Our customers build small assembly and drilling machines, and they keep asking us for an air-driven indexing table: a round plate that turns clockwise in twelve 30° steps and locks at each one. I'd like our own, about 500 a year. Works cost has to stay under 1,500 euros, with no more than 10,000 for special tooling. We're a machining shop, and two fitters will build them with hand tools and a small press.

The customer's dial, with its fixtures, goes up to 2 kg m². It should step and lock again within 1.2 s, every four seconds, two shifts a day. Some dials drag, so I want 40 N m for turning at 5 bar; shop air wanders between 5 and 7. Stations must repeat within 0.04°. Locked, the plate takes 4,000 N downwards up to 100 mm off centre, and 400 N m trying to twist it. Sooner or later a tool will hit a moving dial, and that mustn't break anything inside. If the air fails at a station, the plate stays locked. The customer gives us one 5/2 valve with two G1/8 hoses and no electric supply, and fits his own M8x1 proximity switches.

It bolts to beds with four M8 on a 229 mm square, with 12 mm centring sleeves. Dials have six M8 screws and two 8 mm sleeves on a 165 mm circle, and want a seat at least 200 mm across. Hoses come up the middle through at least 50 mm that doesn't turn, with six M4 and two 5 mm pins on a 67 mm circle on top for the customer's fixed column. Keep it within 300 wide, 320 deep and 100 high without hoses and switches, and under 30 kg so two people can lift it. IP54, oil mist, 10 to 40 °C.

## Design

**What the dial asks of the drive**

There are two separate jobs. Turning needs 40 N m at 5 bar. Holding needs 400 N m, ten times as much, within 0.04°. No air drive that fits the box should do the holding, so drive and lock become separate mechanisms.

The centre is taken: at least 50 mm must stay open and fixed. Everything that turns therefore runs round a hollow flange with a 58.4 mm passage.

**Two racks round a hollow centre**

A rack that is its own piston gives force and stroke in one piece. With a pinion of 50 mm pitch radius, a 40 mm bore gives 1,257 mm² × 0.5 MPa × 0.05 m = 31 N m, which is too little. A 50 mm bore gives 49 N m. A 30° step is then 26.2 mm of stroke.

One double-acting rack would do, but its stops and switches would sit in pressurised chambers. I use two racks, one each side of the pinion, with air only behind them. The right one turns the plate and the left one brings the drive back. The front ends stay idle, so stop screws and switches need no pressure seals.

**Letting go for the return stroke**

The pinion must go back without the plate. A freewheel would do that, but it drives one way only, and a heavy dial would run on when the rack brakes. So the pinion slides 7 mm along the flange and couples through a crown: 24 slots take 24 dogs of a ring gear under the plate, with 3 mm engaged.

**A lock that ignores backlash**

Stopping on the rack won't hold 0.04°: the 0.15 mm tooth backlash alone is 0.17° at 50 mm radius. A bolt with an 8° cone instead wedges into one of twelve tapered notches, 90 mm from the axis. It seats on both flanks before its piston reaches the ceiling, so there is no play at the notch. What remains is the bolt in its bush: at most 0.033 mm there, or 0.021°, and a little more at the notch because the bolt can tilt.

At 400 N m the bolt takes 400 / 0.09 = 4,450 N, about 3.2 mm above the bush. Even at the bush's middle, where the bolt is bored hollow, bending is 4,450 × 9.7 / 736 = 59 MPa. But the cone touches a flat flank along only 4.3 mm: 0.418 × √(4,450 × 210,000 / (4.3 × 9.7)) = 1,980 MPa of contact pressure. The cone would push the bolt out with tan 8° = 0.14 of the side load; friction of 0.1 at both flank and bush resists with about 0.2. A spring inside the bolt adds 7.8 N/mm × 11 mm = 86 N when the air is gone.

**One valve, right order**

With one 5/2 valve the table must do its own sequencing. A shift plate ties pinion and bolt together. As they go down, the crown enters the ring gear after 1.5 mm and the bolt leaves its notch after 5.5 mm, so the plate is never free.

A cam rod on the same plate opens one poppet to the right rack in the last 0.8 / tan 35° = 1.1 mm of that stroke, and another to the left rack in the last 1.1 mm of the way up. Until a poppet opens, neither rack is driven, so the crown enters and leaves unloaded. Separate valves for lock and drive would be simpler inside, but the customer supplies only one.

The lock piston has 704 mm². At 5 bar that is 352 N, against 140 N of spring at full stroke and roughly 35 N of seal drag. Its feeds have 1 mm jets to soften the landing.

**Stopping a heavy dial**

The most energy the air can put into a step is 1,374 N × 26.2 mm = 36 J at 7 bar, whatever the dial weighs. A bought absorber rated 60 J with 20 mm of stroke sits in the right rack, and its collar ends the step on an adjustable stop screw. A throttle on the outgoing air sets the speed. The left rack returns without the dial, so a pin on a polyurethane buffer is enough.

A tool that hits the dial sends a shock back through the crown. Twelve sprung sleeves in 90° seats hold the ring gear to the plate. Each spring gives about 172 N as its sleeve rides out: 12 × 172 N × 57 mm × 1.4 to 1.7 for friction is 160 to 200 N m, over twice the drive's 69 N m at 7 bar. The seats are 30° apart, so the stations line up again once the sleeves have dropped back in. At 200 N m a pinion tooth carries 4,000 N, or 4,000 / (25 × 2.5 × 0.39) = 164 MPa.

**A bearing as wide as the plate**

The pinion fills the middle, so the bearing goes outside it. A finished slewing ring this large would take too much of 1,500 euros. I use a wire race: four open wires in turned beds and 60 balls of 8 mm on a 242 mm track. The 4,000 N load, 100 mm off centre, puts about 94 + 156 = 250 N on the worst ball. A threaded clamping ring sets the preload, so the fitters need no shims.

**Materials and making at 500 a year**

The housing is 6061-T6 milled from billet. A casting would need most of its faces machined anyway, and its moulds would eat the tooling money. The bores are honed and the long passages gun-drilled, so those passages run straight. The end plates are milled from the same alloy.

Plate, clamping ring and flange are turned C45, plated. Index plate, ring gear, bolt and bush are case-hardened 16MnCr5, ground where they work. The pinion is nitrided 31CrMoV9; its shoulder and crown stay inside the root circle so that the hob can pass. The racks are C45 with hardened teeth. The shift plate is laser-cut and ground. Only the plate seal needs a mould.

Bearing wires and balls, absorber, throttle, seals, guide rings, circlips and screws are bought to catalogue seats.

**Building it**

1. Guide bush, lock bolt, end cap and circlip go in from below.
2. The racks slide in from the rear, their front faces 1.9 mm (left) and 28.1 mm (right) behind the floor of the front recess.
3. Pinion, shift plate and cam rod go in from below, with the timing dimples facing. Then tail nut, flange, lock spring and cover.
4. Rear plate, then poppets and front plate.
5. The clutch and index plate are built onto the plate, which is lowered in. Balls, last wire, clamping ring and seal follow.
6. The stop screws are set under air: the left one so that the crown enters freely, the right one so that the bolt does.

**Check against the brief**

- Twelve steps of 30°: met.
- 40 N m at 5 bar: 49 N m before friction; to be tested.
- 1.2 s with 2 kg m²: the swing alone takes about 0.4 s without drag. A drag of 40 N m leaves 9 N m at 5 bar, so about 0.5 s even before friction and braking; the whole cycle is to be worked out, then tested.
- Two shifts, a step every 4 s: wear to be tested, as well as the absorber's heat, 900 × 36 J = 32 kJ an hour.
- Repeat within 0.04°: 0.021° from play in the bush, plus the bolt's tilt; to be tested.
- 4,000 N off centre: to be tested on the bearing. 400 N m: missed at the notch flanks as a load that repeats at every step, since case-hardened steel then endures only some 1,500 MPa; the bolt needs flats, or a longer cone and stroke with a thicker index plate. Holding without slip is to be tested.
- Tool strike: clutch torque depends on grease; to be tested.
- Air failure at a station: spring and friction hold the bolt; to be tested under load.
- G1/8 ports, M8x1 switches, no electric supply: met. One 5/2 valve: enough only if it is bistable, which the buyer must confirm.
- Bed (229 square), dial (165 circle) and column (67 circle) patterns: met. Seat 219 mm across for 200 and passage 58.4 mm for 50: met.
- Size: 270 of 300 wide, 289 of 320 deep over rear plate and throttle, 89 of 100 high: met.
- Mass: 24 kg by estimate; to be weighed.
- IP54: to be tested with the switches fitted, since they close their holes. Oil mist: the seals stand mineral oil; other oils are to be checked.
- 10 to 40 °C: to be tested. From 20 to 40 °C the aluminium outgrows the steel by about 0.055 mm across the race, which eases the preload; how much is left must be worked out.
- Hand tools and a small press: to be tested on the first build.
- Cost and tooling: not costed; quotes must show less than 1,500 and at most 10,000 euros before release. Billet housing, wire race and a single mould serve both.

Weak spots still open: between stations nothing holds the plate if the air fails; the buyer must say whether it needs a brake. A valve reversed in mid-step also leaves it loose, so the customer's must be bistable and switch only on the rack switches' signals. The left rack lands at an estimated 0.3 to 0.4 m/s, so its buffer is a wearing part, with its life to be tested. The lock's sliding O-rings are squeezed only about 12%, which trades sealing margin for low drag; a long run must show that they stay tight.

design.py (build123d, millimetres) builds the pieces and their assembly, and ends with product, the parts list, where each made piece names the folder of its shop programs. Its other words: bodies: what moves as one, the first standing still; joins: how the copies of a body hold; joints: a tree, each at 0 in the pose drawn; stops: copies that meet at the end of a range; couples: gears, screws, belts and cables; followers: pushed along until they touch; springs: their two ends; order: each copy with the way it comes from, and how far; show: about six seconds of the product at work; stands: false if it is held, hung or bolted down; mounted: what a wall, door or bench holds; pushed: stays until it is moved on; in_place: wound, tied or threaded where it sits; carries: the load of its use; yearly: how many are made in a year; spec: the ratings, loads, sizes and flows of such a product; tolerances: datums, sizes and fits that matter, by piece. Part 1 of 2:

FILE: design.py
"""Pneumatic rotary indexing table: 220 plate, 12 stations, clockwise. Drawn at rest, locked."""
from math import acos, cos, degrees, hypot, radians, sin, sqrt, tan

from build123d import *


def polar(r, *angles):
    return [(r * cos(radians(a)), r * sin(radians(a))) for a in angles]


def both(x, z):
    return [(-x, z), (x, z)]


# Threads: major diameter, pitch, tap drill
M3, M4, M5, M6, M8 = (3, 0.5, 2.5), (4, 0.7, 3.3), (5, 0.8, 4.2), (6, 1, 5), (8, 1.25, 6.8)
M8X1, M14X1, NEEDLE = (8, 1, 7), (14, 1, 13), (6, 0.5, 5.5)
G18 = (9.728, 0.907, 8.8)  # ISO 228 G1/8
CLEAR = {4: 4.5, 6: 6.6, 8: 9}  # ISO 273 clearance holes
SINK = {4: 9, 6: 13.5}  # countersinks for ISO 10642
CORD_W, CORD_H, SLIDING_H = 2.6, 1.65, 1.75  # groove for an O-ring of 2 mm cord; deeper where the lock slides in it
LEAD = 0.5  # chamfer at fits
EDGE, FINE_EDGE = 0.3, 0.2  # breaks on edges that a hand meets; the fine one at threads and narrow lands
RING_LEAD_ANGLE, RING_LEAD_BLEND = 15, 2  # ISO 3601-2 lead-in of a bore that squeezes an O-ring
BAND_W, BAND_T, BAND_GROOVE, BAND_PLAY = 9.5, 1.5, 9.7, 0.06  # split guide rings
DOWEL_TIGHT = 0.02  # holes that grip a dowel are reamed under size

# Housing
SIDE, CORNER_Z, BOSS_Z, TOP_Z = 270, 69, 84, 89
HALF = SIDE / 2
CONE_R = HALF + BOSS_Z - CORNER_Z  # foot of the 45 degree boss
MOUNT_PITCH, MOUNT_D, MOUNT_HEAD, MOUNT_SINK = 229, 8.5, 13.5, 9  # for M8 cap screws
MOUNTS = both(MOUNT_PITCH / 2, -MOUNT_PITCH / 2) + both(MOUNT_PITCH / 2, MOUNT_PITCH / 2)
SLEEVE_SEAT = (12, 2.6)  # H7, for centring sleeves in the underside
WELL_R, WELL_Z = 122, 65  # room for the plate
GEAR_ROOM_D = 107

# Wire-race bearing
BALL_D, BALLS, WIRE_D, TRACK_R, TRACK_Z = 8, 60, 2.5, 121, 74
RAIL_OFF = (BALL_D + WIRE_D) / 2 / sqrt(2)
BED = RAIL_OFF + WIRE_D / 2  # half the side of the square bed

# Plate and clamping ring
PLATE_R, RING_R, RING_GAP, CENTRE_D = 110, 120, 0.3, 75.4
TOOLING_R = 82.5
TOOLING_TAPS, TOOLING_PINS = polar(TOOLING_R, *range(0, 360, 60)), polar(TOOLING_R, 90, 270)
TOOLING_TAP_DEPTH, TOOLING_PIN = 10, (8, 4)  # M8, and 8 H7 for centring sleeves
SCALLOPS, SCALLOP_R, SCALLOP_D, SCALLOP_DEPTH, RING_SCREW_ANGLE = 60, 107.5, 8.4, 2, 150
RING_SCREW, RING_SCREW_DEPTH = polar(SCALLOP_R, RING_SCREW_ANGLE), 9
SPANNER_HOLES, SPANNER_HOLE = polar(113.5, 123, 303), (3, 3)
SEAL_R, SEAL_SEAT_R, SEAL_Z, SEAL_TOP = 127, 119.2, 84.6, 87.9
SEAL_GROOVE = (SEAL_Z - 0.1, SEAL_TOP + 0.1)
PLATE_Z, SKIRT_Z, SKIRT_R, LEDGE_Z, RING_Z = 74, 66, 102.5, 73.5, 74.5  # undersides and steps
RING_THREAD, THREAD_Z, RELIEF, RELIEF_R = (222, 1.5), (76.5, 83), 3, 109.8
CROWN_ROOM_R, CROWN_ROOM_Z, CENTRE_SEAL_Z = 48, 80, 81.2

# Index plate, ring gear and overload detents, which slip at about 200 N m
STATIONS = 12
STEP = 360 / STATIONS
INDEX_R, INDEX_Z, INDEX_BORE_R, NOTCH_R, FIXING_R = 101, 66, 50, 87, 73
DOWEL_ANGLE = 45
INDEX_SCREWS, INDEX_DOWELS = polar(FIXING_R, *range(15, 360, 60)), polar(FIXING_R, DOWEL_ANGLE, DOWEL_ANGLE + 180)
DOWEL_D, DOWEL_L, DOWEL_SLIP_D, DOWEL_SLOT, INDEX_TAP_DEPTH = 8, 16, 8.02, 2, 10  # the second dowel lies in a radial slot
GEAR_R, GEAR_Z, GEAR_T, GEAR_ROOT_R, GEAR_FILLET = 65, 69, 4.8, 48.5, 2.1
GEAR_PLAY, GEAR_CHAMFER, SEAT_FILLET = 0.1, 0.8, 0.6
DOGS, DOG_W, DOG_R, DOG_PLAY, DOG_LEAD = 24, 6, 44.3, 0.25, 0.8
DETENT_R = 57
DETENTS = polar(DETENT_R, *range(0, 360, 30))
POCKET_D, POCKET_DEPTH, SEAT_HOLE, SEAT_D, SEAT_ANGLE = 13, 12.5, 6, 8.5, 90
SLEEVE_D, SLEEVE_BORE, SLEEVE_L, SLEEVE_FLOOR, SLEEVE_TIP, SLEEVE_LIFT = 12.85, 10.5, 9.5, 1, 1, 0.4
DETENT_SPRING_Z = GEAR_Z + GEAR_T + SLEEVE_FLOOR + SLEEVE_LIFT
DETENT_SPRING = dict(wire=1.6, outer=10, active_coils=3, free_length=14.9, fitted_length=PLATE_Z + POCKET_DEPTH - DETENT_SPRING_Z)

# Flange
FLANGE_D, PASSAGE_D, FLANGE_TOP, RIM_R = 74.92, 58.4, 85, 33.5
RIM_TAPS, RIM_PINS, RIM_PIN, RIM_TAP_DEPTH = polar(RIM_R, *range(30, 360, 60)), polar(RIM_R, 0, 180), (5, 4), 8
FOOT_D, FOOT_Z, FOOT_T, FOOT_PLAY, FOOT_R = 138, 7, 6.5, 0.06, 60.5
JOURNAL_D, JOURNAL_TOP, JOURNAL_BANDS = 74.5, 80, (18, 52)  # the pinion runs on two guide rings
FOOT_TAP_DEPTH, FOOT_PIN, FOOT_PIN_DEPTH, FOOT_PIN_HOLE = 15, (6, 12), 7, 6.1
FOOT_SCREWS, FOOT_DOWEL = polar(FOOT_R, 60, 120, 240, 300), polar(FOOT_R, 90)

# Pinion, heights from its lower end
MODULE, TEETH, PRESSURE_ANGLE, BACKLASH = 2.5, 40, 20, 0.15
PITCH_R, TOOTH_PITCH = MODULE * TEETH / 2, radians(180) * MODULE
PINION_Z, PINION_L, PINION_BORE, NECK_D, CROWN_D = 14.5, 64.5, 75, 82, 93
SHOULDER, FACE, CROWN_FROM = 10.3, (11.3, 42), 60.8
PINION_GROOVE = (78.5, 2.5, 2.65)  # DIN 471 82: diameter, place, width
MARK_D, MARK_ANGLE = 2, 247.5  # timing dimples: that on a dog over a tooth gap faces the housing's when the racks are home
PINION_MARK, HOUSING_MARK = polar(43.5, MARK_ANGLE), polar(57, MARK_ANGLE + STEP / 2)

# Racks, lengths from the front end
RACK_X, RACK_Z = 68, 37
RACK_AXES = both(RACK_X, RACK_Z)
BORE_D, RACK_D, RACK_L, RACK_MID, RACK_GAPS, RACK_FLAT = 50, 49.5, 180, 103, 11, 92
STROKE = radians(STEP) * PITCH_R
RACK_PITCH_X = RACK_X - PITCH_R
CUP_D, CUP_W, CUP_Z = 40, 7.5, RACK_L - 15.5  # for a U-cup 40 x 50 x 7
RACK_BANDS, RACK_EDGE = (8, 152), 0.3  # guide rings keep the steel off the bore; the front face is a sensor's target
SOCKET_D, SOCKET_L, SOCKET_GROOVE = 26, 75, (27.2, 3, 1.3)  # DIN 472 26
INSERT_D, INSERT_Z = 25.8, SOCKET_GROOVE[1] + SOCKET_GROOVE[2]
RACK_FRONT, RACK_BACK = -RACK_MID - STROKE / 2, -RACK_MID + STROKE / 2
BORE_SEAL, BORE_LEAD = (56, 1.55), 0.8  # seat of an O-ring 52 x 2

# Lock. The bolt's cone seats in a tapered notch before anything else stops it, so the locked plate has no play
LOCK_R, LOCK_STROKE, GUIDE_D, BOLT_D, CYLINDER_D, CAP_BORE, CAP_ENTRY = 90, 7, 20, 19.985, 36, 40, 41.5
LOCK_AT = (0, -LOCK_R)
WEDGE_ANGLE, WEDGE_Z, NOSE_Z, NOSE_LEAD, NOSE_KEY = 8, 65.3, 71.5, (0.7, 1.2), (6, 4)
PISTON_Z, PISTON_D, CEILING_Z = (45, 51), 35.8, 52
BUSH_D, BUSH_PLAY, BUSH_RIM, BUSH_SEAT, BUSH_SEAL = 28, 0.02, 31, (32, 2), 2.4  # set in retaining compound, which seals it and keeps its bore true
BUSH_L = WELL_Z - CEILING_Z
CAP_SEAT = 39  # under the circlip's bore, so that the cap's O-ring passes the groove's edges untouched
CAP_Z, CAP_D, CAP_RIM, CAP_BOSS_D, CAP_HOLE, CAP_SEAL, CAP_STEP_Z = 29, CAP_SEAT - 0.03, 6.9, 28, 20.02, 2.6, 36  # the bolt's second guide
CAP_L, CAP_EDGE = PISTON_Z[0] - LOCK_STROKE - CAP_Z, 0.3
CAP_GROOVE = (42.5, 1.85)  # DIN 472 40
TAIL_Z = PINION_Z + SHOULDER
SHIFT_T, SHIFT_BORE, SHIFT_D, SHIFT_W, SHIFT_EYE = 5, 82.6, 94, 28, 15
TAIL_END, NUT_D, NUT_TOP, NUT_HOLE = 10.3, 20, TAIL_Z - SHIFT_T, 4
FLAG_D, FLAG_Z, NUT_HOLES = 36, (10, 14.5), both(13, 0)  # the tail nut's rim faces the lock sensor only when the bolt is up
TRENCH_W, TRENCH_Z = 32, 25.5
COVER_W, COVER_FRONT, COVER_CORNER, COVER_T, COVER_Z, COVER_GAP = 72, 115, 8, 4, 4.5, 0.3
COVER_SCREWS, COVER_TAP_DEPTH, SPRING_SEAT = both(28, -80), 10, (38, 2)
LOCK_SPRING_Z, SPRING_BORE, SPRING_TOP = COVER_Z - SPRING_SEAT[1], 10, 60  # the spring is guided in the hollow bolt
LOCK_SPRING = dict(wire=1.7, outer=9.5, active_coils=23, free_length=68.5, fitted_length=SPRING_TOP - LOCK_SPRING_Z)

# Front plate: places are (x, z) of the product
FRONT_T, FRONT_GAP = 17, 0.3  # thickness
FRONT_Y = FRONT_T - HALF
FRONT_OUTLINE = [(-110, 7, 11), (106, 7, 11), (106, 63, 11), (64, 63, 25), (52, 59, 25), (-52, 59, 25), (-64, 63, 25), (-110, 63, 11)]
FRONT_SCREWS, HEAD_SEAT, FRONT_TAP_DEPTH = both(91.5, 56.7) + both(88.5, 13.7) + both(33, RACK_Z), (11, 6.2), 16
PORT_C, PORT_A = both(41.5, 51)
PORT_D, PORT_B = both(41.5, 25)
PORTS, PORT_THREAD, PORT_DEPTH = [PORT_A, PORT_B, PORT_C, PORT_D], 9, 13
LOCK_SENSOR = (0, 13.5)
RACK_SENSORS, SENSOR_RELIEF = both(61.5, 14.5), 4  # the relief lets a switch be screwed in to 0.7 from its rack
SENSORS = RACK_SENSORS + [LOCK_SENSOR]  # for the user's M8x1 proximity switches, which close these holes to IP54
THROTTLE_SEAT, THROTTLE_THREAD, THROTTLE_DEPTH = (18, 1.5), 10.5, 14  # depths
THROTTLE_WEB, THROTTLE_OUTLET = 1.2, 4  # the throttle's foot presses an O-ring on this web
STOP_L, STOP_PROUD, STOP_KEY, STOP_CHAMFER = 19, 1, (5, 5), 0.8
STOP_Y = STOP_L - STOP_PROUD - HALF
CLAMP_W, CLAMP_REACH, CLAMP_T, CLAMP_SINK, CLAMP_POCKET = 11, 14, 7, 0.5, (11.3, 8.5)
GRUBS = both(RACK_X - CLAMP_REACH, RACK_Z)

# Air passages
LINE_A, LINE_B = (-100, 50), (-100, 24)  # long drillings to the rear: A goes on to the right rack, B through the throttle to the left
FEED_A, FEED_B = (0, 51.5), (10, 38)  # to the lock cylinder, over and under its piston
LONG_D, FEED_D, FEED_DEPTH, FACE_SEAL = 5, 3, 15, (8, 1.15)  # seats of O-rings 5 x 1.5
JET_D = 1  # in the lock's feeds, so that it lands softly
CROSS_DEPTH, CROSS_TAP_DEPTH = 12.5, 8
BREATHER = (RACK_X - 10, 16, 4, 2)  # links the idle front chambers: half length, z, width, depth

# Sequence valves. The cam rod goes with the lock and opens A once the bolt is out of its notch, B once the crown is out of
# the ring gear. Air that leaves a rack's chamber lifts the poppet by itself. The user's 5/2 valve must be bistable, and be
# switched only on the rack sensors' signals: reversed in mid-step, it leaves the plate undriven and unlocked
CAM_AT, CAM_BORE, CAM_D, CAM_NECK_D, CAM_TOP, CAM_ANGLE, CAM_STUD = (-23.5, -102), 8, 7.95, 4.5, 64.5, 35, 11
CAM_SLOT = 1.5  # to hold the rod by while its nut is tightened
WING_W, WING_ROOM = 10, 12.5  # the shift plate's arm for the rod
VALVES = VALVE_A, VALVE_B = (CAM_AT[0], LINE_A[1]), (CAM_AT[0], 30)
RETURNS, RETURN_D, RETURN_DEPTH = [(-36, LINE_A[1]), (-36, LINE_B[1])], 4, 18  # back to the front plate
VALVE_SEAL, VALVE_ROOM, THROAT, STEM_BORE = (14, FACE_SEAL[1]), (11, 8), (8, 5), 4  # diameters and depths; O-rings 11 x 1.5
VALVE_GAP, VALVE_LIFT, VALVE_STOP = 0.4, 0.8, 1.5
STEM_D, STEM_TIP_D, STEM_GROOVE, COLLAR_D, HEAD_D, HEAD_T, SPIGOT_D = 3.95, 1, (2.3, -9.8, -8.5), 6, 10, 1.5, 4.5
WASHER_Z = (-0.2, 1.3)  # from the seat; the air presses it 0.2
SEAT_Y, CAM_SLOPE = FRONT_Y + VALVE_SEAL[1], tan(radians(CAM_ANGLE))
VALVE_SPRING_Z, ROOM_FLOOR = WASHER_Z[1] + HEAD_T, VALVE_SEAL[1] + VALVE_ROOM[1]
VALVE_SPRING = dict(wire=0.35, outer=6, active_coils=4, free_length=10.5, fitted_length=ROOM_FLOOR - VALVE_SPRING_Z)
LIFTS = (0, VALVE_LIFT)  # at rest A is shut and B open

# Rear plate
REAR_W, REAR_T, REAR_Z, REAR_CHAMFER = 212, 13, 1, 0.7
REAR_SCREWS, REAR_SINK, REAR_TAP_DEPTH = both(95, RACK_Z + 23) + both(95, RACK_Z - 23) + [(0, RACK_Z)], 5, 14
TEST_PORT = (-53, LINE_A[1])
OUTLET_A, OUTLET_B = (54, LINE_A[1]), (-82, LINE_B[1])
REAR_FEEDS, REAR_FEED_DEPTH, PLUG_TAP_DEPTH = [LINE_A, LINE_B, OUTLET_A, OUTLET_B], 8, 4

# Stops. Each rack ends its driven stroke on its own stop screw, so the pinion shifts unloaded: the left one through the front
# pin and a buffer, the right one on the absorber's collar. The rear pin limits the stroke if that screw is backed out
PIN_D, PIN_SPIGOT, PIN_TIGHT, PIN_NOSE_D, OVERTRAVEL = 20, (10, 8), 0.03, 11, 1.5
REAR_PIN_L = HALF - RACK_BACK - RACK_L - OVERTRAVEL
PIN_NOSE_Z = STOP_Y - RACK_FRONT
BUFFER_D, BUFFER_HOLE, BUFFER_T = 25, 10, 5
PIN_SHOULDER, PIN_END = INSERT_Z + 0.4, SOCKET_L - BUFFER_T  # the pin has end play behind its circlip
ABSORBER_STROKE, ABSORBER_COLLAR = 20, 12

# Drillings from the edges of the end plates, and from each valve's throat to its return: mouth, direction, depth
CROSS_Z = FRONT_T - CROSS_DEPTH
(LEFT_X, LOW_Z, _), (RIGHT_X, _, _) = FRONT_OUTLINE[:2]
FRONT_DRILLINGS = [((RIGHT_X, LINE_A[1], CROSS_Z), (-1, 0, 0), RIGHT_X - CAM_AT[0]),  # port A to its valve
                   ((RIGHT_X, PORT_B[1], CROSS_Z), (-1, 0, 0), RIGHT_X - CAM_AT[0] + 5),  # port B to its valve
                   *[((LEFT_X, z, CROSS_Z), (1, 0, 0), x + 2.5 - LEFT_X) for x, z in RETURNS],  # returns to long drillings
                   ((FEED_B[0], LOW_Z, CROSS_Z), (0, 1, 0), FEED_B[1] + 2.5 - LOW_Z)]
REAR_DRILLINGS = [*[((-REAR_W / 2, z, -REAR_T / 2), (1, 0, 0), REAR_W / 2 + x) for x, z in (OUTLET_A, OUTLET_B)],
                  ((TEST_PORT[0], CORNER_Z, -REAR_T / 2), (0, -1, 0), CORNER_Z - TEST_PORT[1])]
LINKS = [((x, SEAT_Y, z), (u - x, hypot(u - x, w - z), w - z), sqrt(2) * hypot(u - x, w - z)) for (x, z), (u, w) in zip(VALVES, RETURNS)]

FRONT, REAR = Plane.XZ.offset(-FRONT_Y), Plane.XZ.offset(-HALF)
UP, DOWN = (Align.CENTER, Align.CENTER, Align.MIN), (Align.CENTER, Align.CENTER, Align.MAX)
UNDER = Rot(180, 0, 0)


def on(places, z=0, plane=Plane.XY, under=False):
    """Frames for holes: each at a place of the plane, its z pointing out of the metal."""
    return [plane.location * Pos(*p, z) * (UNDER if under else Rot()) for p in places]


def mouths(drillings):
    return [Plane(origin=at, z_dir=-Vector(way)).location for at, way, _ in drillings]


def lead_in(d, size=BORE_LEAD):
    Cone(d / 2, d / 2 + size, size / tan(radians(30)), align=DOWN, mode=Mode.SUBTRACT)


def ring_lead_profile(d):
    """From the mouth down: cone, blend into the bore."""
    long, blend = LEAD / tan(radians(RING_LEAD_ANGLE)), RING_LEAD_BLEND * tan(radians(RING_LEAD_ANGLE / 2))
    with BuildLine(Plane.XZ) as profile:
        cone = PolarLine((d / 2 + LEAD, 0), hypot(long, LEAD) - blend, -90 - RING_LEAD_ANGLE)
        JernArc(cone @ 1, cone % 1, RING_LEAD_BLEND, RING_LEAD_ANGLE)
    return profile.wire()


def ring_lead_in(d):
    profile = ring_lead_profile(d)
    mouth, end = profile @ 0, profile @ 1
    with BuildPart() as room:
        with BuildLine() as section:
            add(profile)
            Polyline(mouth, (0, 0, 0), (0, 0, end.Z), end)
        revolve(Face(section.wire()), Axis.Z)
    return room.part


def break_rim(d, size=EDGE):
    Cone(d / 2, d / 2 + size, size, align=DOWN, mode=Mode.SUBTRACT)


def dimple():
    Cone(0, MARK_D / 2, MARK_D / 2, align=DOWN, mode=Mode.SUBTRACT)


def drill(d, depth):
    Cylinder(d / 2, depth, align=DOWN, mode=Mode.SUBTRACT)


def core_depth(thread, depth):
    return depth + 2 * thread[1]


def tap(thread, depth):
    drill(thread[0], depth)
    drill(thread[2], core_depth(thread, depth))


def countersink(size, depth):
    drill(CLEAR[size], depth)
    Cone(CLEAR[size] / 2, SINK[size] / 2, (SINK[size] - CLEAR[size]) / 2, align=DOWN, mode=Mode.SUBTRACT)


def turned(*profile):
    """A body of revolution about z from (radius, z) corners."""
    with BuildPart() as body:
        with BuildSketch(Plane.XZ):
            Polygon(*profile, align=None)
        revolve(axis=Axis.Z)
    return body.part


def tube(inner, outer, z0, z1):
    return turned((inner / 2, z0), (outer / 2, z0), (outer / 2, z1), (inner / 2, z1))


def hexagon(flats, z0, z1):
    with BuildPart() as prism:
        with BuildSketch(Plane.XY.offset(z0)):
            RegularPolygon(flats / 2, 6, major_radius=False)
        extrude(amount=z1 - z0)
    return prism.part


def wedge(z):
    """Radius of the bolt's cone, and half the width of a notch, at a height."""
    return BOLT_D / 2 - (z - WEDGE_Z) * tan(radians(WEDGE_ANGLE))


def front_outline(gap=0):
    with BuildSketch() as outline:
        Polygon(*[p[:2] for p in FRONT_OUTLINE], align=None)
        for x, z, r in FRONT_OUTLINE:
            fillet(outline.vertices().sort_by_distance((x, z, 0))[0], r)
        if gap:
            offset(amount=gap)
    return outline.sketch


def cover_outline(gap=0):
    with BuildSketch() as outline:
        with Locations((0, -COVER_FRONT - gap)):
            RectangleRounded(COVER_W + 2 * gap, COVER_FRONT - 30, COVER_CORNER + gap, align=(Align.CENTER, Align.MIN))
    return outline.sketch


def trench_outline():
    with BuildSketch() as outline:
        SlotCenterPoint((0, -LOCK_R / 2), LOCK_AT, TRENCH_W)
    return outline.sketch


def wing_outline(wide):
    with BuildSketch() as outline:
        SlotCenterPoint((Vector(LOCK_AT) + Vector(CAM_AT)) / 2, CAM_AT, wide)
    return outline.sketch


def clamp_pockets():
    with BuildSketch() as pockets, Locations(both(RACK_X - CLAMP_REACH / 2, RACK_Z)):
        SlotCenterToCenter(CLAMP_REACH, CLAMP_POCKET[0])
    return pockets.sketch


def rear_outline():
    with BuildSketch() as outline, Locations((0, (REAR_Z + CORNER_Z) / 2)):
        Rectangle(REAR_W, CORNER_Z - REAR_Z)
        chamfer(outline.vertices(), LEAD)
    return outline.sketch


def make_housing():
    with BuildPart() as housing:
        Box(SIDE, SIDE, BOSS_Z, align=UP)
        add(turned((HALF, BOSS_Z), (CONE_R, CORNER_Z), (SIDE, CORNER_Z), (SIDE, BOSS_Z)), mode=Mode.SUBTRACT)
        chamfer(housing.edges().filter_by(GeomType.LINE).filter_by_position(Axis.Z, 0, CORNER_Z), EDGE)
        with Locations((0, 0, BOSS_Z)):
            drill(2 * WELL_R, BOSS_Z - WELL_Z)
            break_rim(2 * WELL_R)
        add(tube(0, 2 * (TRACK_R + BED), TRACK_Z - BED, TRACK_Z + BED), mode=Mode.SUBTRACT)
        with Locations(on(MOUNTS, CORNER_Z)):
            drill(MOUNT_D, CORNER_Z)
            drill(MOUNT_HEAD, MOUNT_SINK)
            break_rim(MOUNT_HEAD)
        with Locations(on(MOUNTS, under=True)):
            drill(*SLEEVE_SEAT)
        with Locations(on(HOUSING_MARK, WELL_Z)):
            dimple()
        # from below: pinion room, seat of the flange, trench of the shift plate, cover recess
        with Locations(UNDER):
            drill(GEAR_ROOM_D, WELL_Z)
            drill(FOOT_D, FOOT_Z)
        extrude(trench_outline(), TRENCH_Z, mode=Mode.SUBTRACT)
        extrude(wing_outline(WING_ROOM), TRENCH_Z, mode=Mode.SUBTRACT)
        extrude(cover_outline(COVER_GAP), COVER_Z, mode=Mode.SUBTRACT)
        chamfer(housing.faces().sort_by(Axis.Z)[0].inner_wires().edges(), EDGE)
        with Locations(on(FOOT_SCREWS, FOOT_Z, under=True)):
            tap(M6, FOOT_TAP_DEPTH)
        with Locations(on(FOOT_DOWEL, FOOT_Z, under=True)):
            drill(FOOT_PIN[0] - DOWEL_TIGHT, FOOT_PIN_DEPTH)
        with Locations(on(COVER_SCREWS, COVER_Z, under=True)):
            tap(M4, COVER_TAP_DEPTH)
        # lock cylinder
        with Locations(on([LOCK_AT], under=True)):
            drill(CAP_ENTRY, TRENCH_Z)
            drill(CAP_BORE, CAP_Z)
            drill(CAP_SEAT, CAP_STEP_Z)
            drill(CYLINDER_D, CEILING_Z)
            drill(BUSH_SEAT[0], CEILING_Z + BUSH_SEAT[1])
            drill(BUSH_D, WELL_Z)
        with Locations(on([LOCK_AT], TRENCH_Z, under=True)):
            lead_in(CAP_BORE, LEAD)
        for d, z in ((CAP_SEAT, CAP_Z), (CYLINDER_D, CAP_STEP_Z)):
            with Locations(on([LOCK_AT], z, under=True)):
                add(ring_lead_in(d), mode=Mode.SUBTRACT)
        with Locations(on([CAM_AT], WELL_Z)):
            drill(CAM_BORE, WELL_Z)
        with Locations(LOCK_AT):
            add(tube(0, CAP_GROOVE[0], CAP_Z - CAP_GROOVE[1], CAP_Z), mode=Mode.SUBTRACT)
        # front: recess, rack bores, air passages
        extrude(FRONT * front_outline(FRONT_GAP), FRONT_T, mode=Mode.SUBTRACT)
        chamfer(housing.faces().sort_by(Axis.Y)[0].inner_wires().edges(), EDGE)
        with BuildSketch(FRONT), Locations((0, BREATHER[1])):
            SlotCenterToCenter(2 * BREATHER[0], BREATHER[2])
        extrude(amount=-BREATHER[3], mode=Mode.SUBTRACT)
        with Locations(on(RACK_AXES, plane=FRONT)):
            drill(BORE_D, SIDE)
        with Locations(on(FRONT_SCREWS, plane=FRONT)):
            tap(M6, FRONT_TAP_DEPTH)
        with Locations(on([LINE_A, LINE_B], plane=FRONT)):
            drill(LONG_D, SIDE)
            drill(*FACE_SEAL)
        with Locations(on([FEED_A, FEED_B], plane=FRONT)):
            drill(FEED_D, FEED_DEPTH)
            drill(*FACE_SEAL)
        with Locations(on([LOCK_SENSOR], plane=FRONT)):
            drill(CLEAR[8], FEED_DEPTH)
        with Locations(on(RACK_SENSORS, plane=FRONT)):
            drill(CLEAR[8], SENSOR_RELIEF)
        # sequence valves
        with Locations(on(VALVES, plane=FRONT)):
            drill(*VALVE_SEAL)
            drill(THROAT[0], VALVE_SEAL[1] + THROAT[1])
            drill(STEM_BORE, CAM_AT[1] - FRONT_Y)
        with Locations(on(VALVES, -VALVE_SEAL[1] - THROAT[1], FRONT)):
            Cone(STEM_BORE / 2, STEM_BORE / 2 + LEAD, LEAD, align=DOWN, mode=Mode.SUBTRACT)
        with Locations(on(RETURNS, plane=FRONT)):
            drill(RETURN_D, RETURN_DEPTH)
            drill(*FACE_SEAL)
        for mouth, (_, _, depth) in zip(mouths(LINKS), LINKS):
            with Locations(mouth):
                drill(FEED_D, depth)
        # rear: seal seats with a lead-in for the piston seals
        with Locations(on(RACK_AXES, plane=REAR, under=True)):
            drill(*BORE_SEAL)
            with Locations((0, 0, -BORE_SEAL[1])):
                lead_in(BORE_D)
        with Locations(on([LINE_A, LINE_B], plane=REAR, under=True)):
            drill(*FACE_SEAL)
        with Locations(on(REAR_SCREWS, plane=REAR, under=True)):
            tap(M6, REAR_TAP_DEPTH)
    return housing.part


def make_front_plate():
    with BuildPart() as plate:
        extrude(front_outline(), FRONT_T)
        with Locations(on(FRONT_SCREWS, FRONT_T)):
            drill(CLEAR[6], FRONT_T)
            drill(*HEAD_SEAT)
        with Locations(on(PORTS, FRONT_T)):
            drill(G18[0], PORT_THREAD)
            drill(G18[2], PORT_DEPTH)
        with Locations(on([LINE_B], FRONT_T)):
            drill(*THROTTLE_SEAT)
            drill(G18[0], THROTTLE_THREAD)
            drill(G18[2], THROTTLE_DEPTH)
            drill(FACE_SEAL[0], FRONT_T - THROTTLE_WEB)
            drill(THROTTLE_OUTLET, FRONT_T)
        with Locations(on(SENSORS, FRONT_T)):
            drill(M8X1[0], FRONT_T)
        with Locations(on(RACK_AXES, FRONT_T)):
            drill(M14X1[0], FRONT_T)
        extrude(Pos(0, 0, FRONT_T) * clamp_pockets(), -CLAMP_POCKET[1], mode=Mode.SUBTRACT)
        chamfer(plate.faces().sort_by(Axis.Z)[-1].edges(), FINE_EDGE)
        with Locations(on([LINE_A, *RETURNS], under=True)):
            drill(FEED_D, CROSS_Z)
        with Locations(on([FEED_A, FEED_B], under=True)):
            drill(JET_D, CROSS_Z)
        for valve, lift in zip(VALVES, LIFTS):
            with Locations(on([valve], under=True)):
                drill(VALVE_ROOM[0], VALVE_ROOM[1] + lift)
        for mouth, (_, _, depth) in zip(mouths(FRONT_DRILLINGS), FRONT_DRILLINGS):
            with Locations(mouth):
                drill(M5[0], CROSS_TAP_DEPTH)
                drill(M5[2], depth)
    return plate.part


def make_rear_plate():
    with BuildPart() as plate:
        extrude(rear_outline(), -REAR_T)
        chamfer(plate.edges().group_by(Axis.Z)[-1], REAR_CHAMFER)
        with Locations(on(REAR_SCREWS, -REAR_T, under=True)):
            drill(SINK[6], REAR_SINK)
            with Locations((0, 0, -REAR_SINK)):
                countersink(6, REAR_T)
        chamfer(plate.faces().sort_by(Axis.Z)[0].edges(), EDGE)
        with Locations(RACK_AXES[0]):
            drill(PIN_SPIGOT[0], PIN_SPIGOT[1] + 0.5)
        with Locations(REAR_FEEDS):
            drill(FEED_D, REAR_FEED_DEPTH)
        for mouth, (_, _, depth) in zip(mouths(REAR_DRILLINGS), REAR_DRILLINGS):
            with Locations(mouth):
                drill(M3[0], PLUG_TAP_DEPTH)
                drill(M3[2], depth)
    return plate.part


def make_plate():
    bore, thread = CENTRE_D / 2, RING_THREAD[0] / 2
    with BuildPart() as plate:
        add(turned((bore, CROWN_ROOM_Z), (CROWN_ROOM_R, CROWN_ROOM_Z), (CROWN_ROOM_R, PLATE_Z), (SKIRT_R, PLATE_Z), (SKIRT_R, SKIRT_Z),
                   (RING_R, SKIRT_Z), (RING_R, TRACK_Z - BED), (TRACK_R - BED, TRACK_Z - BED), (TRACK_R - BED, LEDGE_Z),
                   (RELIEF_R, LEDGE_Z), (RELIEF_R, THREAD_Z[0]), (thread, THREAD_Z[0]), (thread, THREAD_Z[1]),
                   (PLATE_R, THREAD_Z[1] + 1), (PLATE_R, TOP_Z - LEAD), (PLATE_R - LEAD, TOP_Z), (bore + LEAD, TOP_Z), (bore, TOP_Z - LEAD)))
        add(tube(0, PINION_BORE + 2 * CORD_H, CENTRE_SEAL_Z, CENTRE_SEAL_Z + CORD_W), mode=Mode.SUBTRACT)
        with Locations(on(TOOLING_TAPS, TOP_Z)):
            tap(M8, TOOLING_TAP_DEPTH)
            break_rim(M8[0], FINE_EDGE)
        with Locations(on(TOOLING_PINS, TOP_Z)):
            drill(*TOOLING_PIN)
            break_rim(TOOLING_PIN[0])
        with Locations(on(RING_SCREW, TOP_Z)):
            drill(SCALLOP_D, SCALLOP_DEPTH)
            break_rim(SCALLOP_D, FINE_EDGE)
            tap(M3, RING_SCREW_DEPTH)
        with Locations(on(DETENTS, PLATE_Z, under=True)):
            drill(POCKET_D, POCKET_DEPTH)
        with Locations(on(INDEX_SCREWS, PLATE_Z, under=True)):
            tap(M6, INDEX_TAP_DEPTH)
        with Locations(on(INDEX_DOWELS, PLATE_Z, under=True)):
            drill(DOWEL_D - DOWEL_TIGHT, DOWEL_L / 2 + 0.5)
    return plate.part


def make_clamping_ring():
    bore, thread, relief_top = PLATE_R + RING_GAP, RING_THREAD[0] / 2, THREAD_Z[1] + RELIEF
    with BuildPart() as ring:
        add(turned((thread, RING_Z), (TRACK_R - BED, RING_Z), (TRACK_R - BED, TRACK_Z + BED), (RING_R, TRACK_Z + BED),
                   (RING_R, TOP_Z), (bore, TOP_Z), (bore, relief_top), (thread + 0.2, relief_top), (thread + 0.2, THREAD_Z[1]), (thread, THREAD_Z[1])))
        chamfer(ring.faces().sort_by(Axis.Z)[-1].edges(), EDGE)
        add(tube(2 * SEAL_SEAT_R, 2 * RING_R, *SEAL_GROOVE), mode=Mode.SUBTRACT)
        with Locations((0, 0, TOP_Z)), PolarLocations(SCALLOP_R, SCALLOPS):
            drill(SCALLOP_D, SCALLOP_DEPTH)
            break_rim(SCALLOP_D, FINE_EDGE)
        with Locations(on(SPANNER_HOLES, TOP_Z)):
            drill(*SPANNER_HOLE)
            break_rim(SPANNER_HOLE[0], FINE_EDGE)
    return ring.part


def make_plate_seal():
    seat, lip = SEAL_SEAT_R - 0.9, BOSS_Z - 0.5  # it grips its groove and presses on the housing
    with BuildPart() as seal:
        with BuildSketch(Plane.XZ):
            Polygon((seat, SEAL_Z), (SEAL_R - 3, SEAL_Z), (SEAL_R - 1.5, lip), (SEAL_R, lip), (SEAL_R, SEAL_Z),
                    (RING_R + 1, SEAL_TOP), (seat, SEAL_TOP), align=None)
        revolve(axis=Axis.Z)
    return seal.part


def journal_profile():
    """From the top down: land for the centre O-ring, journal."""
    land, journal = FLANGE_D / 2, JOURNAL_D / 2
    return [(land - LEAD, FLANGE_TOP), (land, FLANGE_TOP - 1), (land, JOURNAL_TOP + 1), (journal, JOURNAL_TOP), (journal, FOOT_Z)]


def make_flange():
    bore, foot, low = PASSAGE_D / 2, (FOOT_D - FOOT_PLAY) / 2, FOOT_Z - FOOT_T
    with BuildPart() as flange:
        add(turned((bore, low), (foot, low), (foot, FOOT_Z - LEAD), (foot - LEAD, FOOT_Z), *journal_profile()[::-1],
                   (bore + LEAD, FLANGE_TOP), (bore, FLANGE_TOP - LEAD)))
        for z in JOURNAL_BANDS:
            add(tube(PINION_BORE - 2 * BAND_T, FLANGE_D, z, z + BAND_GROOVE), mode=Mode.SUBTRACT)
        with Locations(on(RIM_TAPS, FLANGE_TOP)):
            tap(M4, RIM_TAP_DEPTH)
        with Locations(on(RIM_PINS, FLANGE_TOP)):
            drill(*RIM_PIN)
        with Locations(on(FOOT_SCREWS, low, under=True)):
            countersink(6, FOOT_T)
        with Locations(on(FOOT_DOWEL, FOOT_Z)):
            drill(FOOT_PIN_HOLE, FOOT_T)
    return flange.part


def dowel_slot():
    with BuildSketch() as slot, Locations(INDEX_DOWELS[1]):
        SlotCenterToCenter(DOWEL_SLOT, DOWEL_SLIP_D, rotation=DOWEL_ANGLE)
    return slot.sketch


def make_index_plate():
    with BuildPart() as plate:
        add(tube(2 * INDEX_BORE_R, 2 * INDEX_R, INDEX_Z, PLATE_Z))
        add(tube(0, 2 * (GEAR_R + GEAR_PLAY), GEAR_Z, PLATE_Z), mode=Mode.SUBTRACT)
        fillet(plate.faces().filter_by(Plane.XY).sort_by(Axis.Z)[1].outer_wire().edges(), SEAT_FILLET)
        with BuildSketch(Plane.XY.offset(INDEX_Z)), PolarLocations(INDEX_R, STATIONS):
            SlotCenterToCenter(2 * (INDEX_R - NOTCH_R), 2 * wedge(INDEX_Z))
        extrude(amount=PLATE_Z - INDEX_Z + 1, taper=WEDGE_ANGLE, mode=Mode.SUBTRACT)
        with Locations(on(INDEX_SCREWS, INDEX_Z, under=True)):
            countersink(6, PLATE_Z - INDEX_Z)
        with Locations(on(INDEX_DOWELS[:1], PLATE_Z)):
            drill(DOWEL_SLIP_D, PLATE_Z - INDEX_Z)
        extrude(dowel_slot(), PLATE_Z, mode=Mode.SUBTRACT)
    return plate.part


def ring_gear_opening():
    with BuildSketch() as opening:
        Circle(GEAR_ROOT_R)
        with PolarLocations(DOG_R + DOG_PLAY + 5, DOGS):
            SlotCenterToCenter(10, DOG_W - 2 * DOG_PLAY, mode=Mode.SUBTRACT)
        fillet([v for v in opening.vertices() if Vector(v).length > GEAR_ROOT_R - 0.01], GEAR_FILLET)
    return opening.sketch


def make_ring_gear():
    with BuildPart() as gear:
        Cylinder(GEAR_R, GEAR_T, align=UP)
        chamfer(gear.edges().group_by(Axis.Z)[0], GEAR_CHAMFER)
        extrude(ring_gear_opening(), GEAR_T, mode=Mode.SUBTRACT)
        top = gear.faces().sort_by(Axis.Z)[-1]
        chamfer(top.inner_wires()[0].edges(), DOG_LEAD, DOG_LEAD / tan(radians(30)), reference=top)
        with Locations(on(DETENTS, GEAR_T)):
            CounterSinkHole(SEAT_HOLE / 2, SEAT_D / 2, counter_sink_angle=SEAT_ANGLE)
    return gear.part


def make_detent_sleeve():
    slope = tan(radians(SEAT_ANGLE / 2))
    with BuildPart() as sleeve:
        add(turned((0, -SLEEVE_TIP), (SEAT_D / 2 - SLEEVE_TIP * slope, -SLEEVE_TIP), (SEAT_D / 2 + SLEEVE_LIFT * slope, SLEEVE_LIFT),
                   (SLEEVE_D / 2, SLEEVE_LIFT), (SLEEVE_D / 2, SLEEVE_L), (0, SLEEVE_L)))
        with Locations((0, 0, SLEEVE_L)):
            drill(SLEEVE_BORE, SLEEVE_L - SLEEVE_LIFT - SLEEVE_FLOOR)
    return sleeve.part


def gear_outline():
    base, root, tip = PITCH_R * cos(radians(PRESSURE_ANGLE)), PITCH_R - 1.25 * MODULE, PITCH_R + MODULE

    def involute(r):
        return degrees(tan(acos(base / r)) - acos(base / r))

    half = 90 / TEETH - degrees(BACKLASH / 2 / PITCH_R) + involute(PITCH_R)
    flank = [(r, half - involute(r)) for r in (root + 0.9 + (tip - root - 0.9) * k / 4 for k in range(5))]
    foot = flank[0][1] + 1.1  # where the hob's fillet meets the root circle
    with BuildSketch() as outline:
        with BuildLine():
            for a in range(0, 360, 360 // TEETH):
                for s in (-1, 1):
                    side = Spline([polar(r, a + s * b)[0] for r, b in flank])
                    TangentArc(side @ 0, *polar(root, a + s * foot), tangent=-(side % 0))
                ThreePointArc(*polar(tip, a - flank[-1][1], a, a + flank[-1][1]))
                ThreePointArc(*polar(root, a + foot, a + 180 / TEETH, a + 360 / TEETH - foot))
        make_face()
    return outline.sketch


def make_pinion():
    groove_d, groove_z, groove_w = PINION_GROOVE
    with BuildPart() as pinion:
        add(tube(0, NECK_D, 0, PINION_L))
        add(tube(0, CROWN_D, SHOULDER, FACE[0]))
        extrude(Plane.XY.offset(FACE[0]) * gear_outline(), FACE[1] - FACE[0])
        add(tube(0, CROWN_D, CROWN_FROM, PINION_L))
        with BuildSketch(Plane.XY.offset(CROWN_FROM)), PolarLocations(DOG_R + 5, DOGS):
            SlotCenterToCenter(10, DOG_W)
        extrude(amount=PINION_L - CROWN_FROM, mode=Mode.SUBTRACT)
        add(tube(groove_d, CROWN_D, groove_z, groove_z + groove_w), mode=Mode.SUBTRACT)
        Hole(PINION_BORE / 2)
        with Locations(on(PINION_MARK, PINION_L)):
            dimple()
    return pinion.part


def make_rack():
    r, slope = RACK_D / 2, tan(radians(PRESSURE_ANGLE))
    tip, root, half = RACK_PITCH_X + MODULE, RACK_PITCH_X - 1.25 * MODULE, TOOTH_PITCH / 4
    groove_d, groove_z, groove_w = SOCKET_GROOVE
    with BuildPart() as rack:
        add(turned((0, 0), (r - RACK_EDGE, 0), (r, RACK_EDGE), (r, RACK_L - 2), (r - 1, RACK_L), (0, RACK_L)))
        add(tube(CUP_D, BORE_D, CUP_Z, CUP_Z + CUP_W), mode=Mode.SUBTRACT)
        for z in RACK_BANDS:
            add(tube(BORE_D - 2 * BAND_T, BORE_D, z, z + BAND_GROOVE), mode=Mode.SUBTRACT)
        with Locations(UNDER):
            drill(SOCKET_D, SOCKET_L)
        add(tube(0, groove_d, groove_z, groove_z + groove_w), mode=Mode.SUBTRACT)
        with BuildSketch(Plane.XZ) as gaps:
            with Locations((tip, RACK_MID)):
                Rectangle(r, RACK_FLAT, align=(Align.MIN, Align.CENTER))
            with Locations((0, RACK_MID)), GridLocations(0, TOOTH_PITCH, 1, RACK_GAPS):
                Polygon((root, -half + 1.25 * MODULE * slope), (tip, -half - MODULE * slope),
                        (tip, half + MODULE * slope), (root, half - 1.25 * MODULE * slope), align=None)
            fillet(gaps.vertices().group_by(Axis.X)[0], 0.5)
        extrude(amount=r, both=True, mode=Mode.SUBTRACT)
    return rack.part


def nose_profile():
    """From the piston up: shank, cone, lead-in."""
    r, cone_top = BOLT_D / 2, NOSE_Z - NOSE_LEAD[1]
    return [(r, PISTON_Z[1]), (r, WEDGE_Z), (wedge(cone_top), cone_top), (wedge(cone_top) - NOSE_LEAD[0], NOSE_Z)]


def make_lock_bolt():
    r, stud, piston, (low, high) = BOLT_D / 2, M14X1[0] / 2, PISTON_D / 2, PISTON_Z
    with BuildPart() as bolt:
        add(turned((0, TAIL_END), (stud - LEAD, TAIL_END), (stud, TAIL_END + LEAD), (stud, TAIL_Z), (r - LEAD, TAIL_Z), (r, TAIL_Z + 1),
                   (r, low), (piston, low), (piston, high), *nose_profile(), (0, NOSE_Z)))
        add(tube(CYLINDER_D - 2 * SLIDING_H, CYLINDER_D, (low + high - CORD_W) / 2, (low + high + CORD_W) / 2), mode=Mode.SUBTRACT)
        add(tube(0, SPRING_BORE, TAIL_END, SPRING_TOP), mode=Mode.SUBTRACT)
        add(hexagon(NOSE_KEY[0], NOSE_Z - NOSE_KEY[1], NOSE_Z), mode=Mode.SUBTRACT)  # holds the bolt while its nut is tightened
        with Locations((0, 0, NOSE_Z)):
            drill(NOSE_KEY[0], NOSE_KEY[1] + 1.5)
    return bolt.part


def make_guide_bush():
    bore, r, rim = GUIDE_D / 2, (BUSH_D - BUSH_PLAY) / 2, BUSH_RIM / 2
    with BuildPart() as bush:
        add(turned((bore + LEAD, 0), (rim, 0), (rim, BUSH_SEAT[1]), (r, BUSH_SEAT[1]), (r, BUSH_L - 1), (r - LEAD, BUSH_L),
                   (bore, BUSH_L), (bore, LEAD)))
        add(tube(0, GUIDE_D + 2 * SLIDING_H, BUSH_SEAL, BUSH_SEAL + CORD_W), mode=Mode.SUBTRACT)
    return bush.part


def make_tail_nut():
    with BuildPart() as nut:
        add(tube(0, FLAG_D, *FLAG_Z))
        add(tube(0, NUT_D, FLAG_Z[1], NUT_TOP))
        Hole(M14X1[0] / 2)
        with Locations(NUT_HOLES):
            Hole(NUT_HOLE / 2)
    return nut.part


def make_end_cap():
    r, bore = CAP_D / 2, CAP_HOLE / 2
    with BuildPart() as cap:
        add(turned((bore, 0), (r - CAP_EDGE, 0), (r, CAP_EDGE), (r, CAP_RIM - LEAD), (r - LEAD, CAP_RIM),
                   (CAP_BOSS_D / 2, CAP_RIM), (CAP_BOSS_D / 2, CAP_L), (bore, CAP_L)))
        add(tube(CAP_SEAT - 2 * CORD_H, CAP_SEAT, CAP_SEAL, CAP_SEAL + CORD_W), mode=Mode.SUBTRACT)
        add(tube(0, GUIDE_D + 2 * SLIDING_H, CAP_SEAL, CAP_SEAL + CORD_W), mode=Mode.SUBTRACT)
    return cap.part


def make_shift_plate():
    with BuildPart() as plate:
        with BuildSketch() as flat:
            Circle(SHIFT_D / 2)
            SlotCenterPoint((0, -LOCK_R / 2), LOCK_AT, SHIFT_W)
            fillet([v for v in flat.vertices() if -LOCK_R / 2 - 1 < v.Y < -1], 6)
            add(wing_outline(WING_W))
            Circle(SHIFT_BORE / 2, mode=Mode.SUBTRACT)
            with Locations(CAM_AT):
                Circle(CLEAR[4] / 2, mode=Mode.SUBTRACT)
            with Locations(LOCK_AT):
                Circle(SHIFT_EYE / 2, mode=Mode.SUBTRACT)
        extrude(amount=SHIFT_T)
    return plate.part


def cam_profile():
    """From the top down: guide, cone for valve A, neck, cone for valve B, foot."""
    r, neck, rise = CAM_D / 2, CAM_NECK_D / 2, (VALVE_GAP + VALVE_LIFT) / CAM_SLOPE - STEM_TIP_D / 2
    high, low, cone = VALVE_A[1] + LOCK_STROKE - rise, VALVE_B[1] + rise, (r - neck) / CAM_SLOPE
    return [(r - LEAD, CAM_TOP), (r, CAM_TOP - LEAD), (r, high + cone), (neck, high), (neck, low), (r, low - cone), (r, TAIL_Z)]


def make_cam_rod():
    # without the centre hole in its top
    stud, end = M4[0] / 2, TAIL_Z - CAM_STUD
    with BuildPart() as rod:
        add(turned((0, CAM_TOP), *cam_profile(), (stud, TAIL_Z), (stud, end + LEAD), (stud - LEAD, end), (0, end)))
        with Locations((0, 0, CAM_TOP)):
            Box(CAM_BORE, CAM_SLOT, CAM_SLOT, align=DOWN, mode=Mode.SUBTRACT)
    return rod.part


def poppet_profile():
    """From the tip to the head; z is 0 on the seat."""
    r, tip, end = STEM_D / 2, STEM_TIP_D / 2, SEAT_Y - CAM_AT[1] + CAM_NECK_D / 2 + VALVE_GAP
    return [(tip, end), (r, end + (r - tip) * CAM_SLOPE), (r, WASHER_Z[0] - 1), (COLLAR_D / 2, WASHER_Z[0] - 1),
            (COLLAR_D / 2, WASHER_Z[1]), (HEAD_D / 2, WASHER_Z[1]), (HEAD_D / 2, VALVE_SPRING_Z)]


def make_poppet():
    profile, tail = poppet_profile(), ROOM_FLOOR - VALVE_STOP
    with BuildPart() as poppet:
        add(turned((0, profile[0][1]), *profile, (SPIGOT_D / 2, VALVE_SPRING_Z), (SPIGOT_D / 2, tail), (0, tail)))
        add(tube(STEM_GROOVE[0], HEAD_D, *STEM_GROOVE[1:]), mode=Mode.SUBTRACT)
        add(tube(STEM_BORE, HEAD_D, *WASHER_Z), mode=Mode.SUBTRACT)
    return poppet.part


def make_cover():
    with BuildPart() as cover:
        with BuildSketch():
            add(cover_outline())
            Circle(FOOT_D / 2 + COVER_GAP, mode=Mode.SUBTRACT)
        extrude(amount=COVER_T)
        with Locations(on(COVER_SCREWS, under=True)):
            countersink(4, COVER_T)
        with Locations(on([LOCK_AT], COVER_T)):
            drill(*SPRING_SEAT)
    return cover.part


def make_front_pin():
    r, nose = INSERT_D / 2, PIN_NOSE_D / 2
    with BuildPart() as pin:
        add(turned((0, PIN_NOSE_Z), (nose - LEAD, PIN_NOSE_Z), (nose, PIN_NOSE_Z + LEAD), (nose, PIN_SHOULDER), (r, PIN_SHOULDER),
                   (r, PIN_END - LEAD), (r - LEAD, PIN_END), (0, PIN_END)))
    return pin.part


def make_rear_pin():
    r, spigot, long = PIN_D / 2, (PIN_SPIGOT[0] + PIN_TIGHT) / 2, PIN_SPIGOT[1]
    with BuildPart() as pin:
        add(turned((0, -long), (spigot - LEAD, -long), (spigot, 1 - long), (spigot, 0), (r, 0), (r, REAR_PIN_L - 1), (r - 1, REAR_PIN_L), (0, REAR_PIN_L)))
    return pin.part


def make_stop_screw():
    with BuildPart() as screw:
        Cylinder(M14X1[0] / 2, STOP_L, align=DOWN)
        chamfer(screw.edges().filter_by(GeomType.CIRCLE), STOP_CHAMFER)
        add(hexagon(STOP_KEY[0], -STOP_KEY[1], 0), mode=Mode.SUBTRACT)
        drill(STOP_KEY[0], STOP_KEY[1] + 1.5)
    return screw.part


def make_clamp():
    with BuildPart() as clamp:
        with BuildSketch():
            SlotCenterPoint((CLAMP_REACH / 2, 0), (0, 0), CLAMP_W)
            with Locations((CLAMP_REACH, 0)):
                Circle(M14X1[0] / 2, mode=Mode.SUBTRACT)  # a segment of the stop screw's thread
            Circle(M8[0] / 2, mode=Mode.SUBTRACT)
        extrude(amount=-CLAMP_T)
    return clamp.part


def make_spring(sizes):
    return tube(sizes["outer"] - 2 * sizes["wire"], sizes["outer"], 0, sizes["fitted_length"])


# Bought parts


def make_cap_screw(d, length, head, key):
    with BuildPart() as screw:
        Cylinder(head / 2, d, align=UP)
        Cylinder(d / 2, length, align=DOWN)
        chamfer(screw.edges().group_by(Axis.Z)[0] + screw.edges().group_by(Axis.Z)[-1], LEAD)
        add(hexagon(key, 0.45 * d, d), mode=Mode.SUBTRACT)
    return screw.part


def make_sunk_screw(d, length, key):
    with BuildPart() as screw:
        add(turned((0, -length), (d / 2 - LEAD, -length), (d / 2, LEAD - length), (d / 2, -0.62 * d), (1.12 * d, 0), (0, 0)))
        add(hexagon(key, -0.44 * d, 0), mode=Mode.SUBTRACT)
    return screw.part


def make_set_screw(d, length, key):
    with BuildPart() as screw:
        Cylinder(d / 2, length, align=DOWN)
        chamfer(screw.edges().group_by(Axis.Z)[0], 0.6)
        add(hexagon(key, -0.39 * d, 0), mode=Mode.SUBTRACT)
    return screw.part


def make_slotted_screw(length, head, high):
    with BuildPart() as screw:
        Cylinder(head / 2, high, align=UP)
        chamfer(screw.edges().group_by(Axis.Z)[-1], 0.3)
        Cylinder(M3[0] / 2, length, align=DOWN)
        with Locations((0, 0, high)):
            Box(head, 0.8, 0.8, align=DOWN, mode=Mode.SUBTRACT)
    return screw.part


def make_lock_nut():
    with BuildPart() as nut:
        add(hexagon(7, 0, 3.2))
        add(turned((0, 3.2), (3.3, 3.2), (2.8, 5), (0, 5)))
        Hole(M4[0] / 2)
    return nut.part


def make_dowel(d, length):
    with BuildPart() as dowel:
        Cylinder(d / 2, length, align=UP)
        chamfer(dowel.edges().filter_by(GeomType.CIRCLE), d / 10)
    return dowel.part


def make_o_ring(bore, cord):
    return Torus((bore + cord) / 2, cord / 2)


def make_circlip(groove, thick, wide, gap, inward):
    """DIN 471 and 472 as fitted; the gap lies at -y."""
    way = -1 if inward else 1
    with BuildPart() as clip:
        with BuildSketch():
            with Locations((0, 0 if inward else 0.2 * wide)):
                Circle(groove / 2 + (0 if inward else 0.8 * wide))
            with Locations((0, -0.2 * wide if inward else 0)):
                Circle(groove / 2 - (0.8 * wide if inward else 0), mode=Mode.SUBTRACT)
            eyes = both(gap / 2 + 0.4 * wide, -sqrt((groove / 2 + way * 0.65 * wide) ** 2 - (gap / 2 + 0.4 * wide) ** 2))
            with Locations(eyes):
                Circle(0.55 * wide)
                Circle(0.25 * wide, mode=Mode.SUBTRACT)
            Rectangle(gap, groove, align=(Align.CENTER, Align.MAX), mode=Mode.SUBTRACT)
        extrude(amount=thick)
    return clip.part


def make_piston_seal():
    r, out, lip = CUP_D / 2, BORE_D / 2, 0.7  # seated in its groove; the outer lip spreads wider than the bore
    return turned((r + 0.2, 0), (out - 0.2, 0), (out, 2), (out + lip, 5.7), (out - 0.4, 7), (r + 3.5, 7), (r + 2.5, 3.9), (r + 1.5, 7),
                  (r + 0.6, 7), (r, 5.7))

def make_guide_ring(bore):
    with BuildPart() as ring:
        add(tube(bore - 2 * BAND_T, bore - BAND_PLAY, (BAND_GROOVE - BAND_W) / 2, (BAND_GROOVE + BAND_W) / 2))
        Box(2, bore, BAND_GROOVE, align=(Align.CENTER, Align.MIN, Align.MIN), mode=Mode.SUBTRACT)
    return ring.part


def make_rail(radius):
    # plain wire, without the raceway that is ground in it
    with BuildPart() as rail:
        with BuildSketch(Plane.XZ), Locations((radius, 0)):
            Circle(WIRE_D / 2)
        revolve(axis=Axis.Z, revolution_arc=359.5)  # an open ring
    return rail.part


def make_ball_cage():
    # balls and open strip as one closed ring
    with BuildPart() as cage:
        add(tube(2 * TRACK_R - 1.2, 2 * TRACK_R + 1.2, -BALL_D / 2 - 1, BALL_D / 2 + 1))
        with PolarLocations(TRACK_R, BALLS):
            Sphere(BALL_D / 2, rotation=(0, 0, 90))
    return cage.part


def make_port_plug():
    with BuildPart() as plug:
        Cylinder(7, 3.5, align=UP)
        Cylinder(G18[0] / 2, 8, align=DOWN)
        chamfer(plug.edges().group_by(Axis.Z)[0] + plug.edges().group_by(Axis.Z)[-1], LEAD)
        add(hexagon(5, -1.5, 3.5), mode=Mode.SUBTRACT)
    return plug.part


def make_throttle():
    """Hollow bolt: air goes in at the cross hole and out through the foot; needle and check valve lie between."""
    neck, foot, tip = 2.5, 3.8, -14.1
    with BuildPart() as bolt:
        add(turned((0, tip), (foot, tip), (foot, tip + 1), (neck, tip + 1), (neck, -8), (G18[0] / 2, -8),
                   (G18[0] / 2, 0), (4.5, 0), (4.5, 5.5), (0, 5.5)))
        add(hexagon(13, 0, 4))
        with Locations((0, 0, 5.5)):
            drill(6, 3)
        with Locations(on([(0, 0)], tip, under=True)):
            drill(3, 4.5)
        with Locations((0, 0, -11.5)):
            Cylinder(1.4, 2 * foot, rotation=(0, 90, 0), mode=Mode.SUBTRACT)
    return bolt.part


def make_throttle_needle():
    with BuildPart() as needle:
        Cylinder(3, 3.5, align=UP)
        with Locations((0, 0, 3.5)):
            Box(6, 1, 1.2, align=DOWN, mode=Mode.SUBTRACT)
    return needle.part


def make_absorber():
    with BuildPart() as body:
        add(tube(0, INSERT_D, INSERT_Z, SOCKET_L))
        add(tube(0, ABSORBER_COLLAR, PIN_NOSE_Z, INSERT_Z))
        add(tube(0, 8.1, PIN_NOSE_Z, INSERT_Z + 17 + ABSORBER_STROKE), mode=Mode.SUBTRACT)
    return body.part


def make_absorber_rod():
    return tube(0, 8, PIN_NOSE_Z - ABSORBER_STROKE, INSERT_Z + 16)


if __name__ == "__main__":
    left = Plane(origin=(-RACK_X, RACK_FRONT, RACK_Z), x_dir=(1, 0, 0), z_dir=(0, 1, 0)).location
    right = Plane(origin=(RACK_X, RACK_BACK, RACK_Z), x_dir=(-1, 0, 0), z_dir=(0, 1, 0)).location
    lock = Pos(*LOCK_AT)
    throttle = on([LINE_B], FRONT_T - THROTTLE_SEAT[1], FRONT)[0]
    rack, cup, sleeve, clamp = make_rack(), make_piston_seal(), make_detent_sleeve(), make_clamp()
    sunk_20, sunk_16, sunk_12 = make_sunk_screw(6, 20, 4), make_sunk_screw(6, 16, 4), make_sunk_screw(4, 12, 2.5)
    outer_rail, inner_rail = make_rail(TRACK_R + RAIL_OFF), make_rail(TRACK_R - RAIL_OFF)
    poppets = [on([valve], lift - VALVE_SEAL[1], FRONT)[0] for valve, lift in zip(VALVES, LIFTS)]
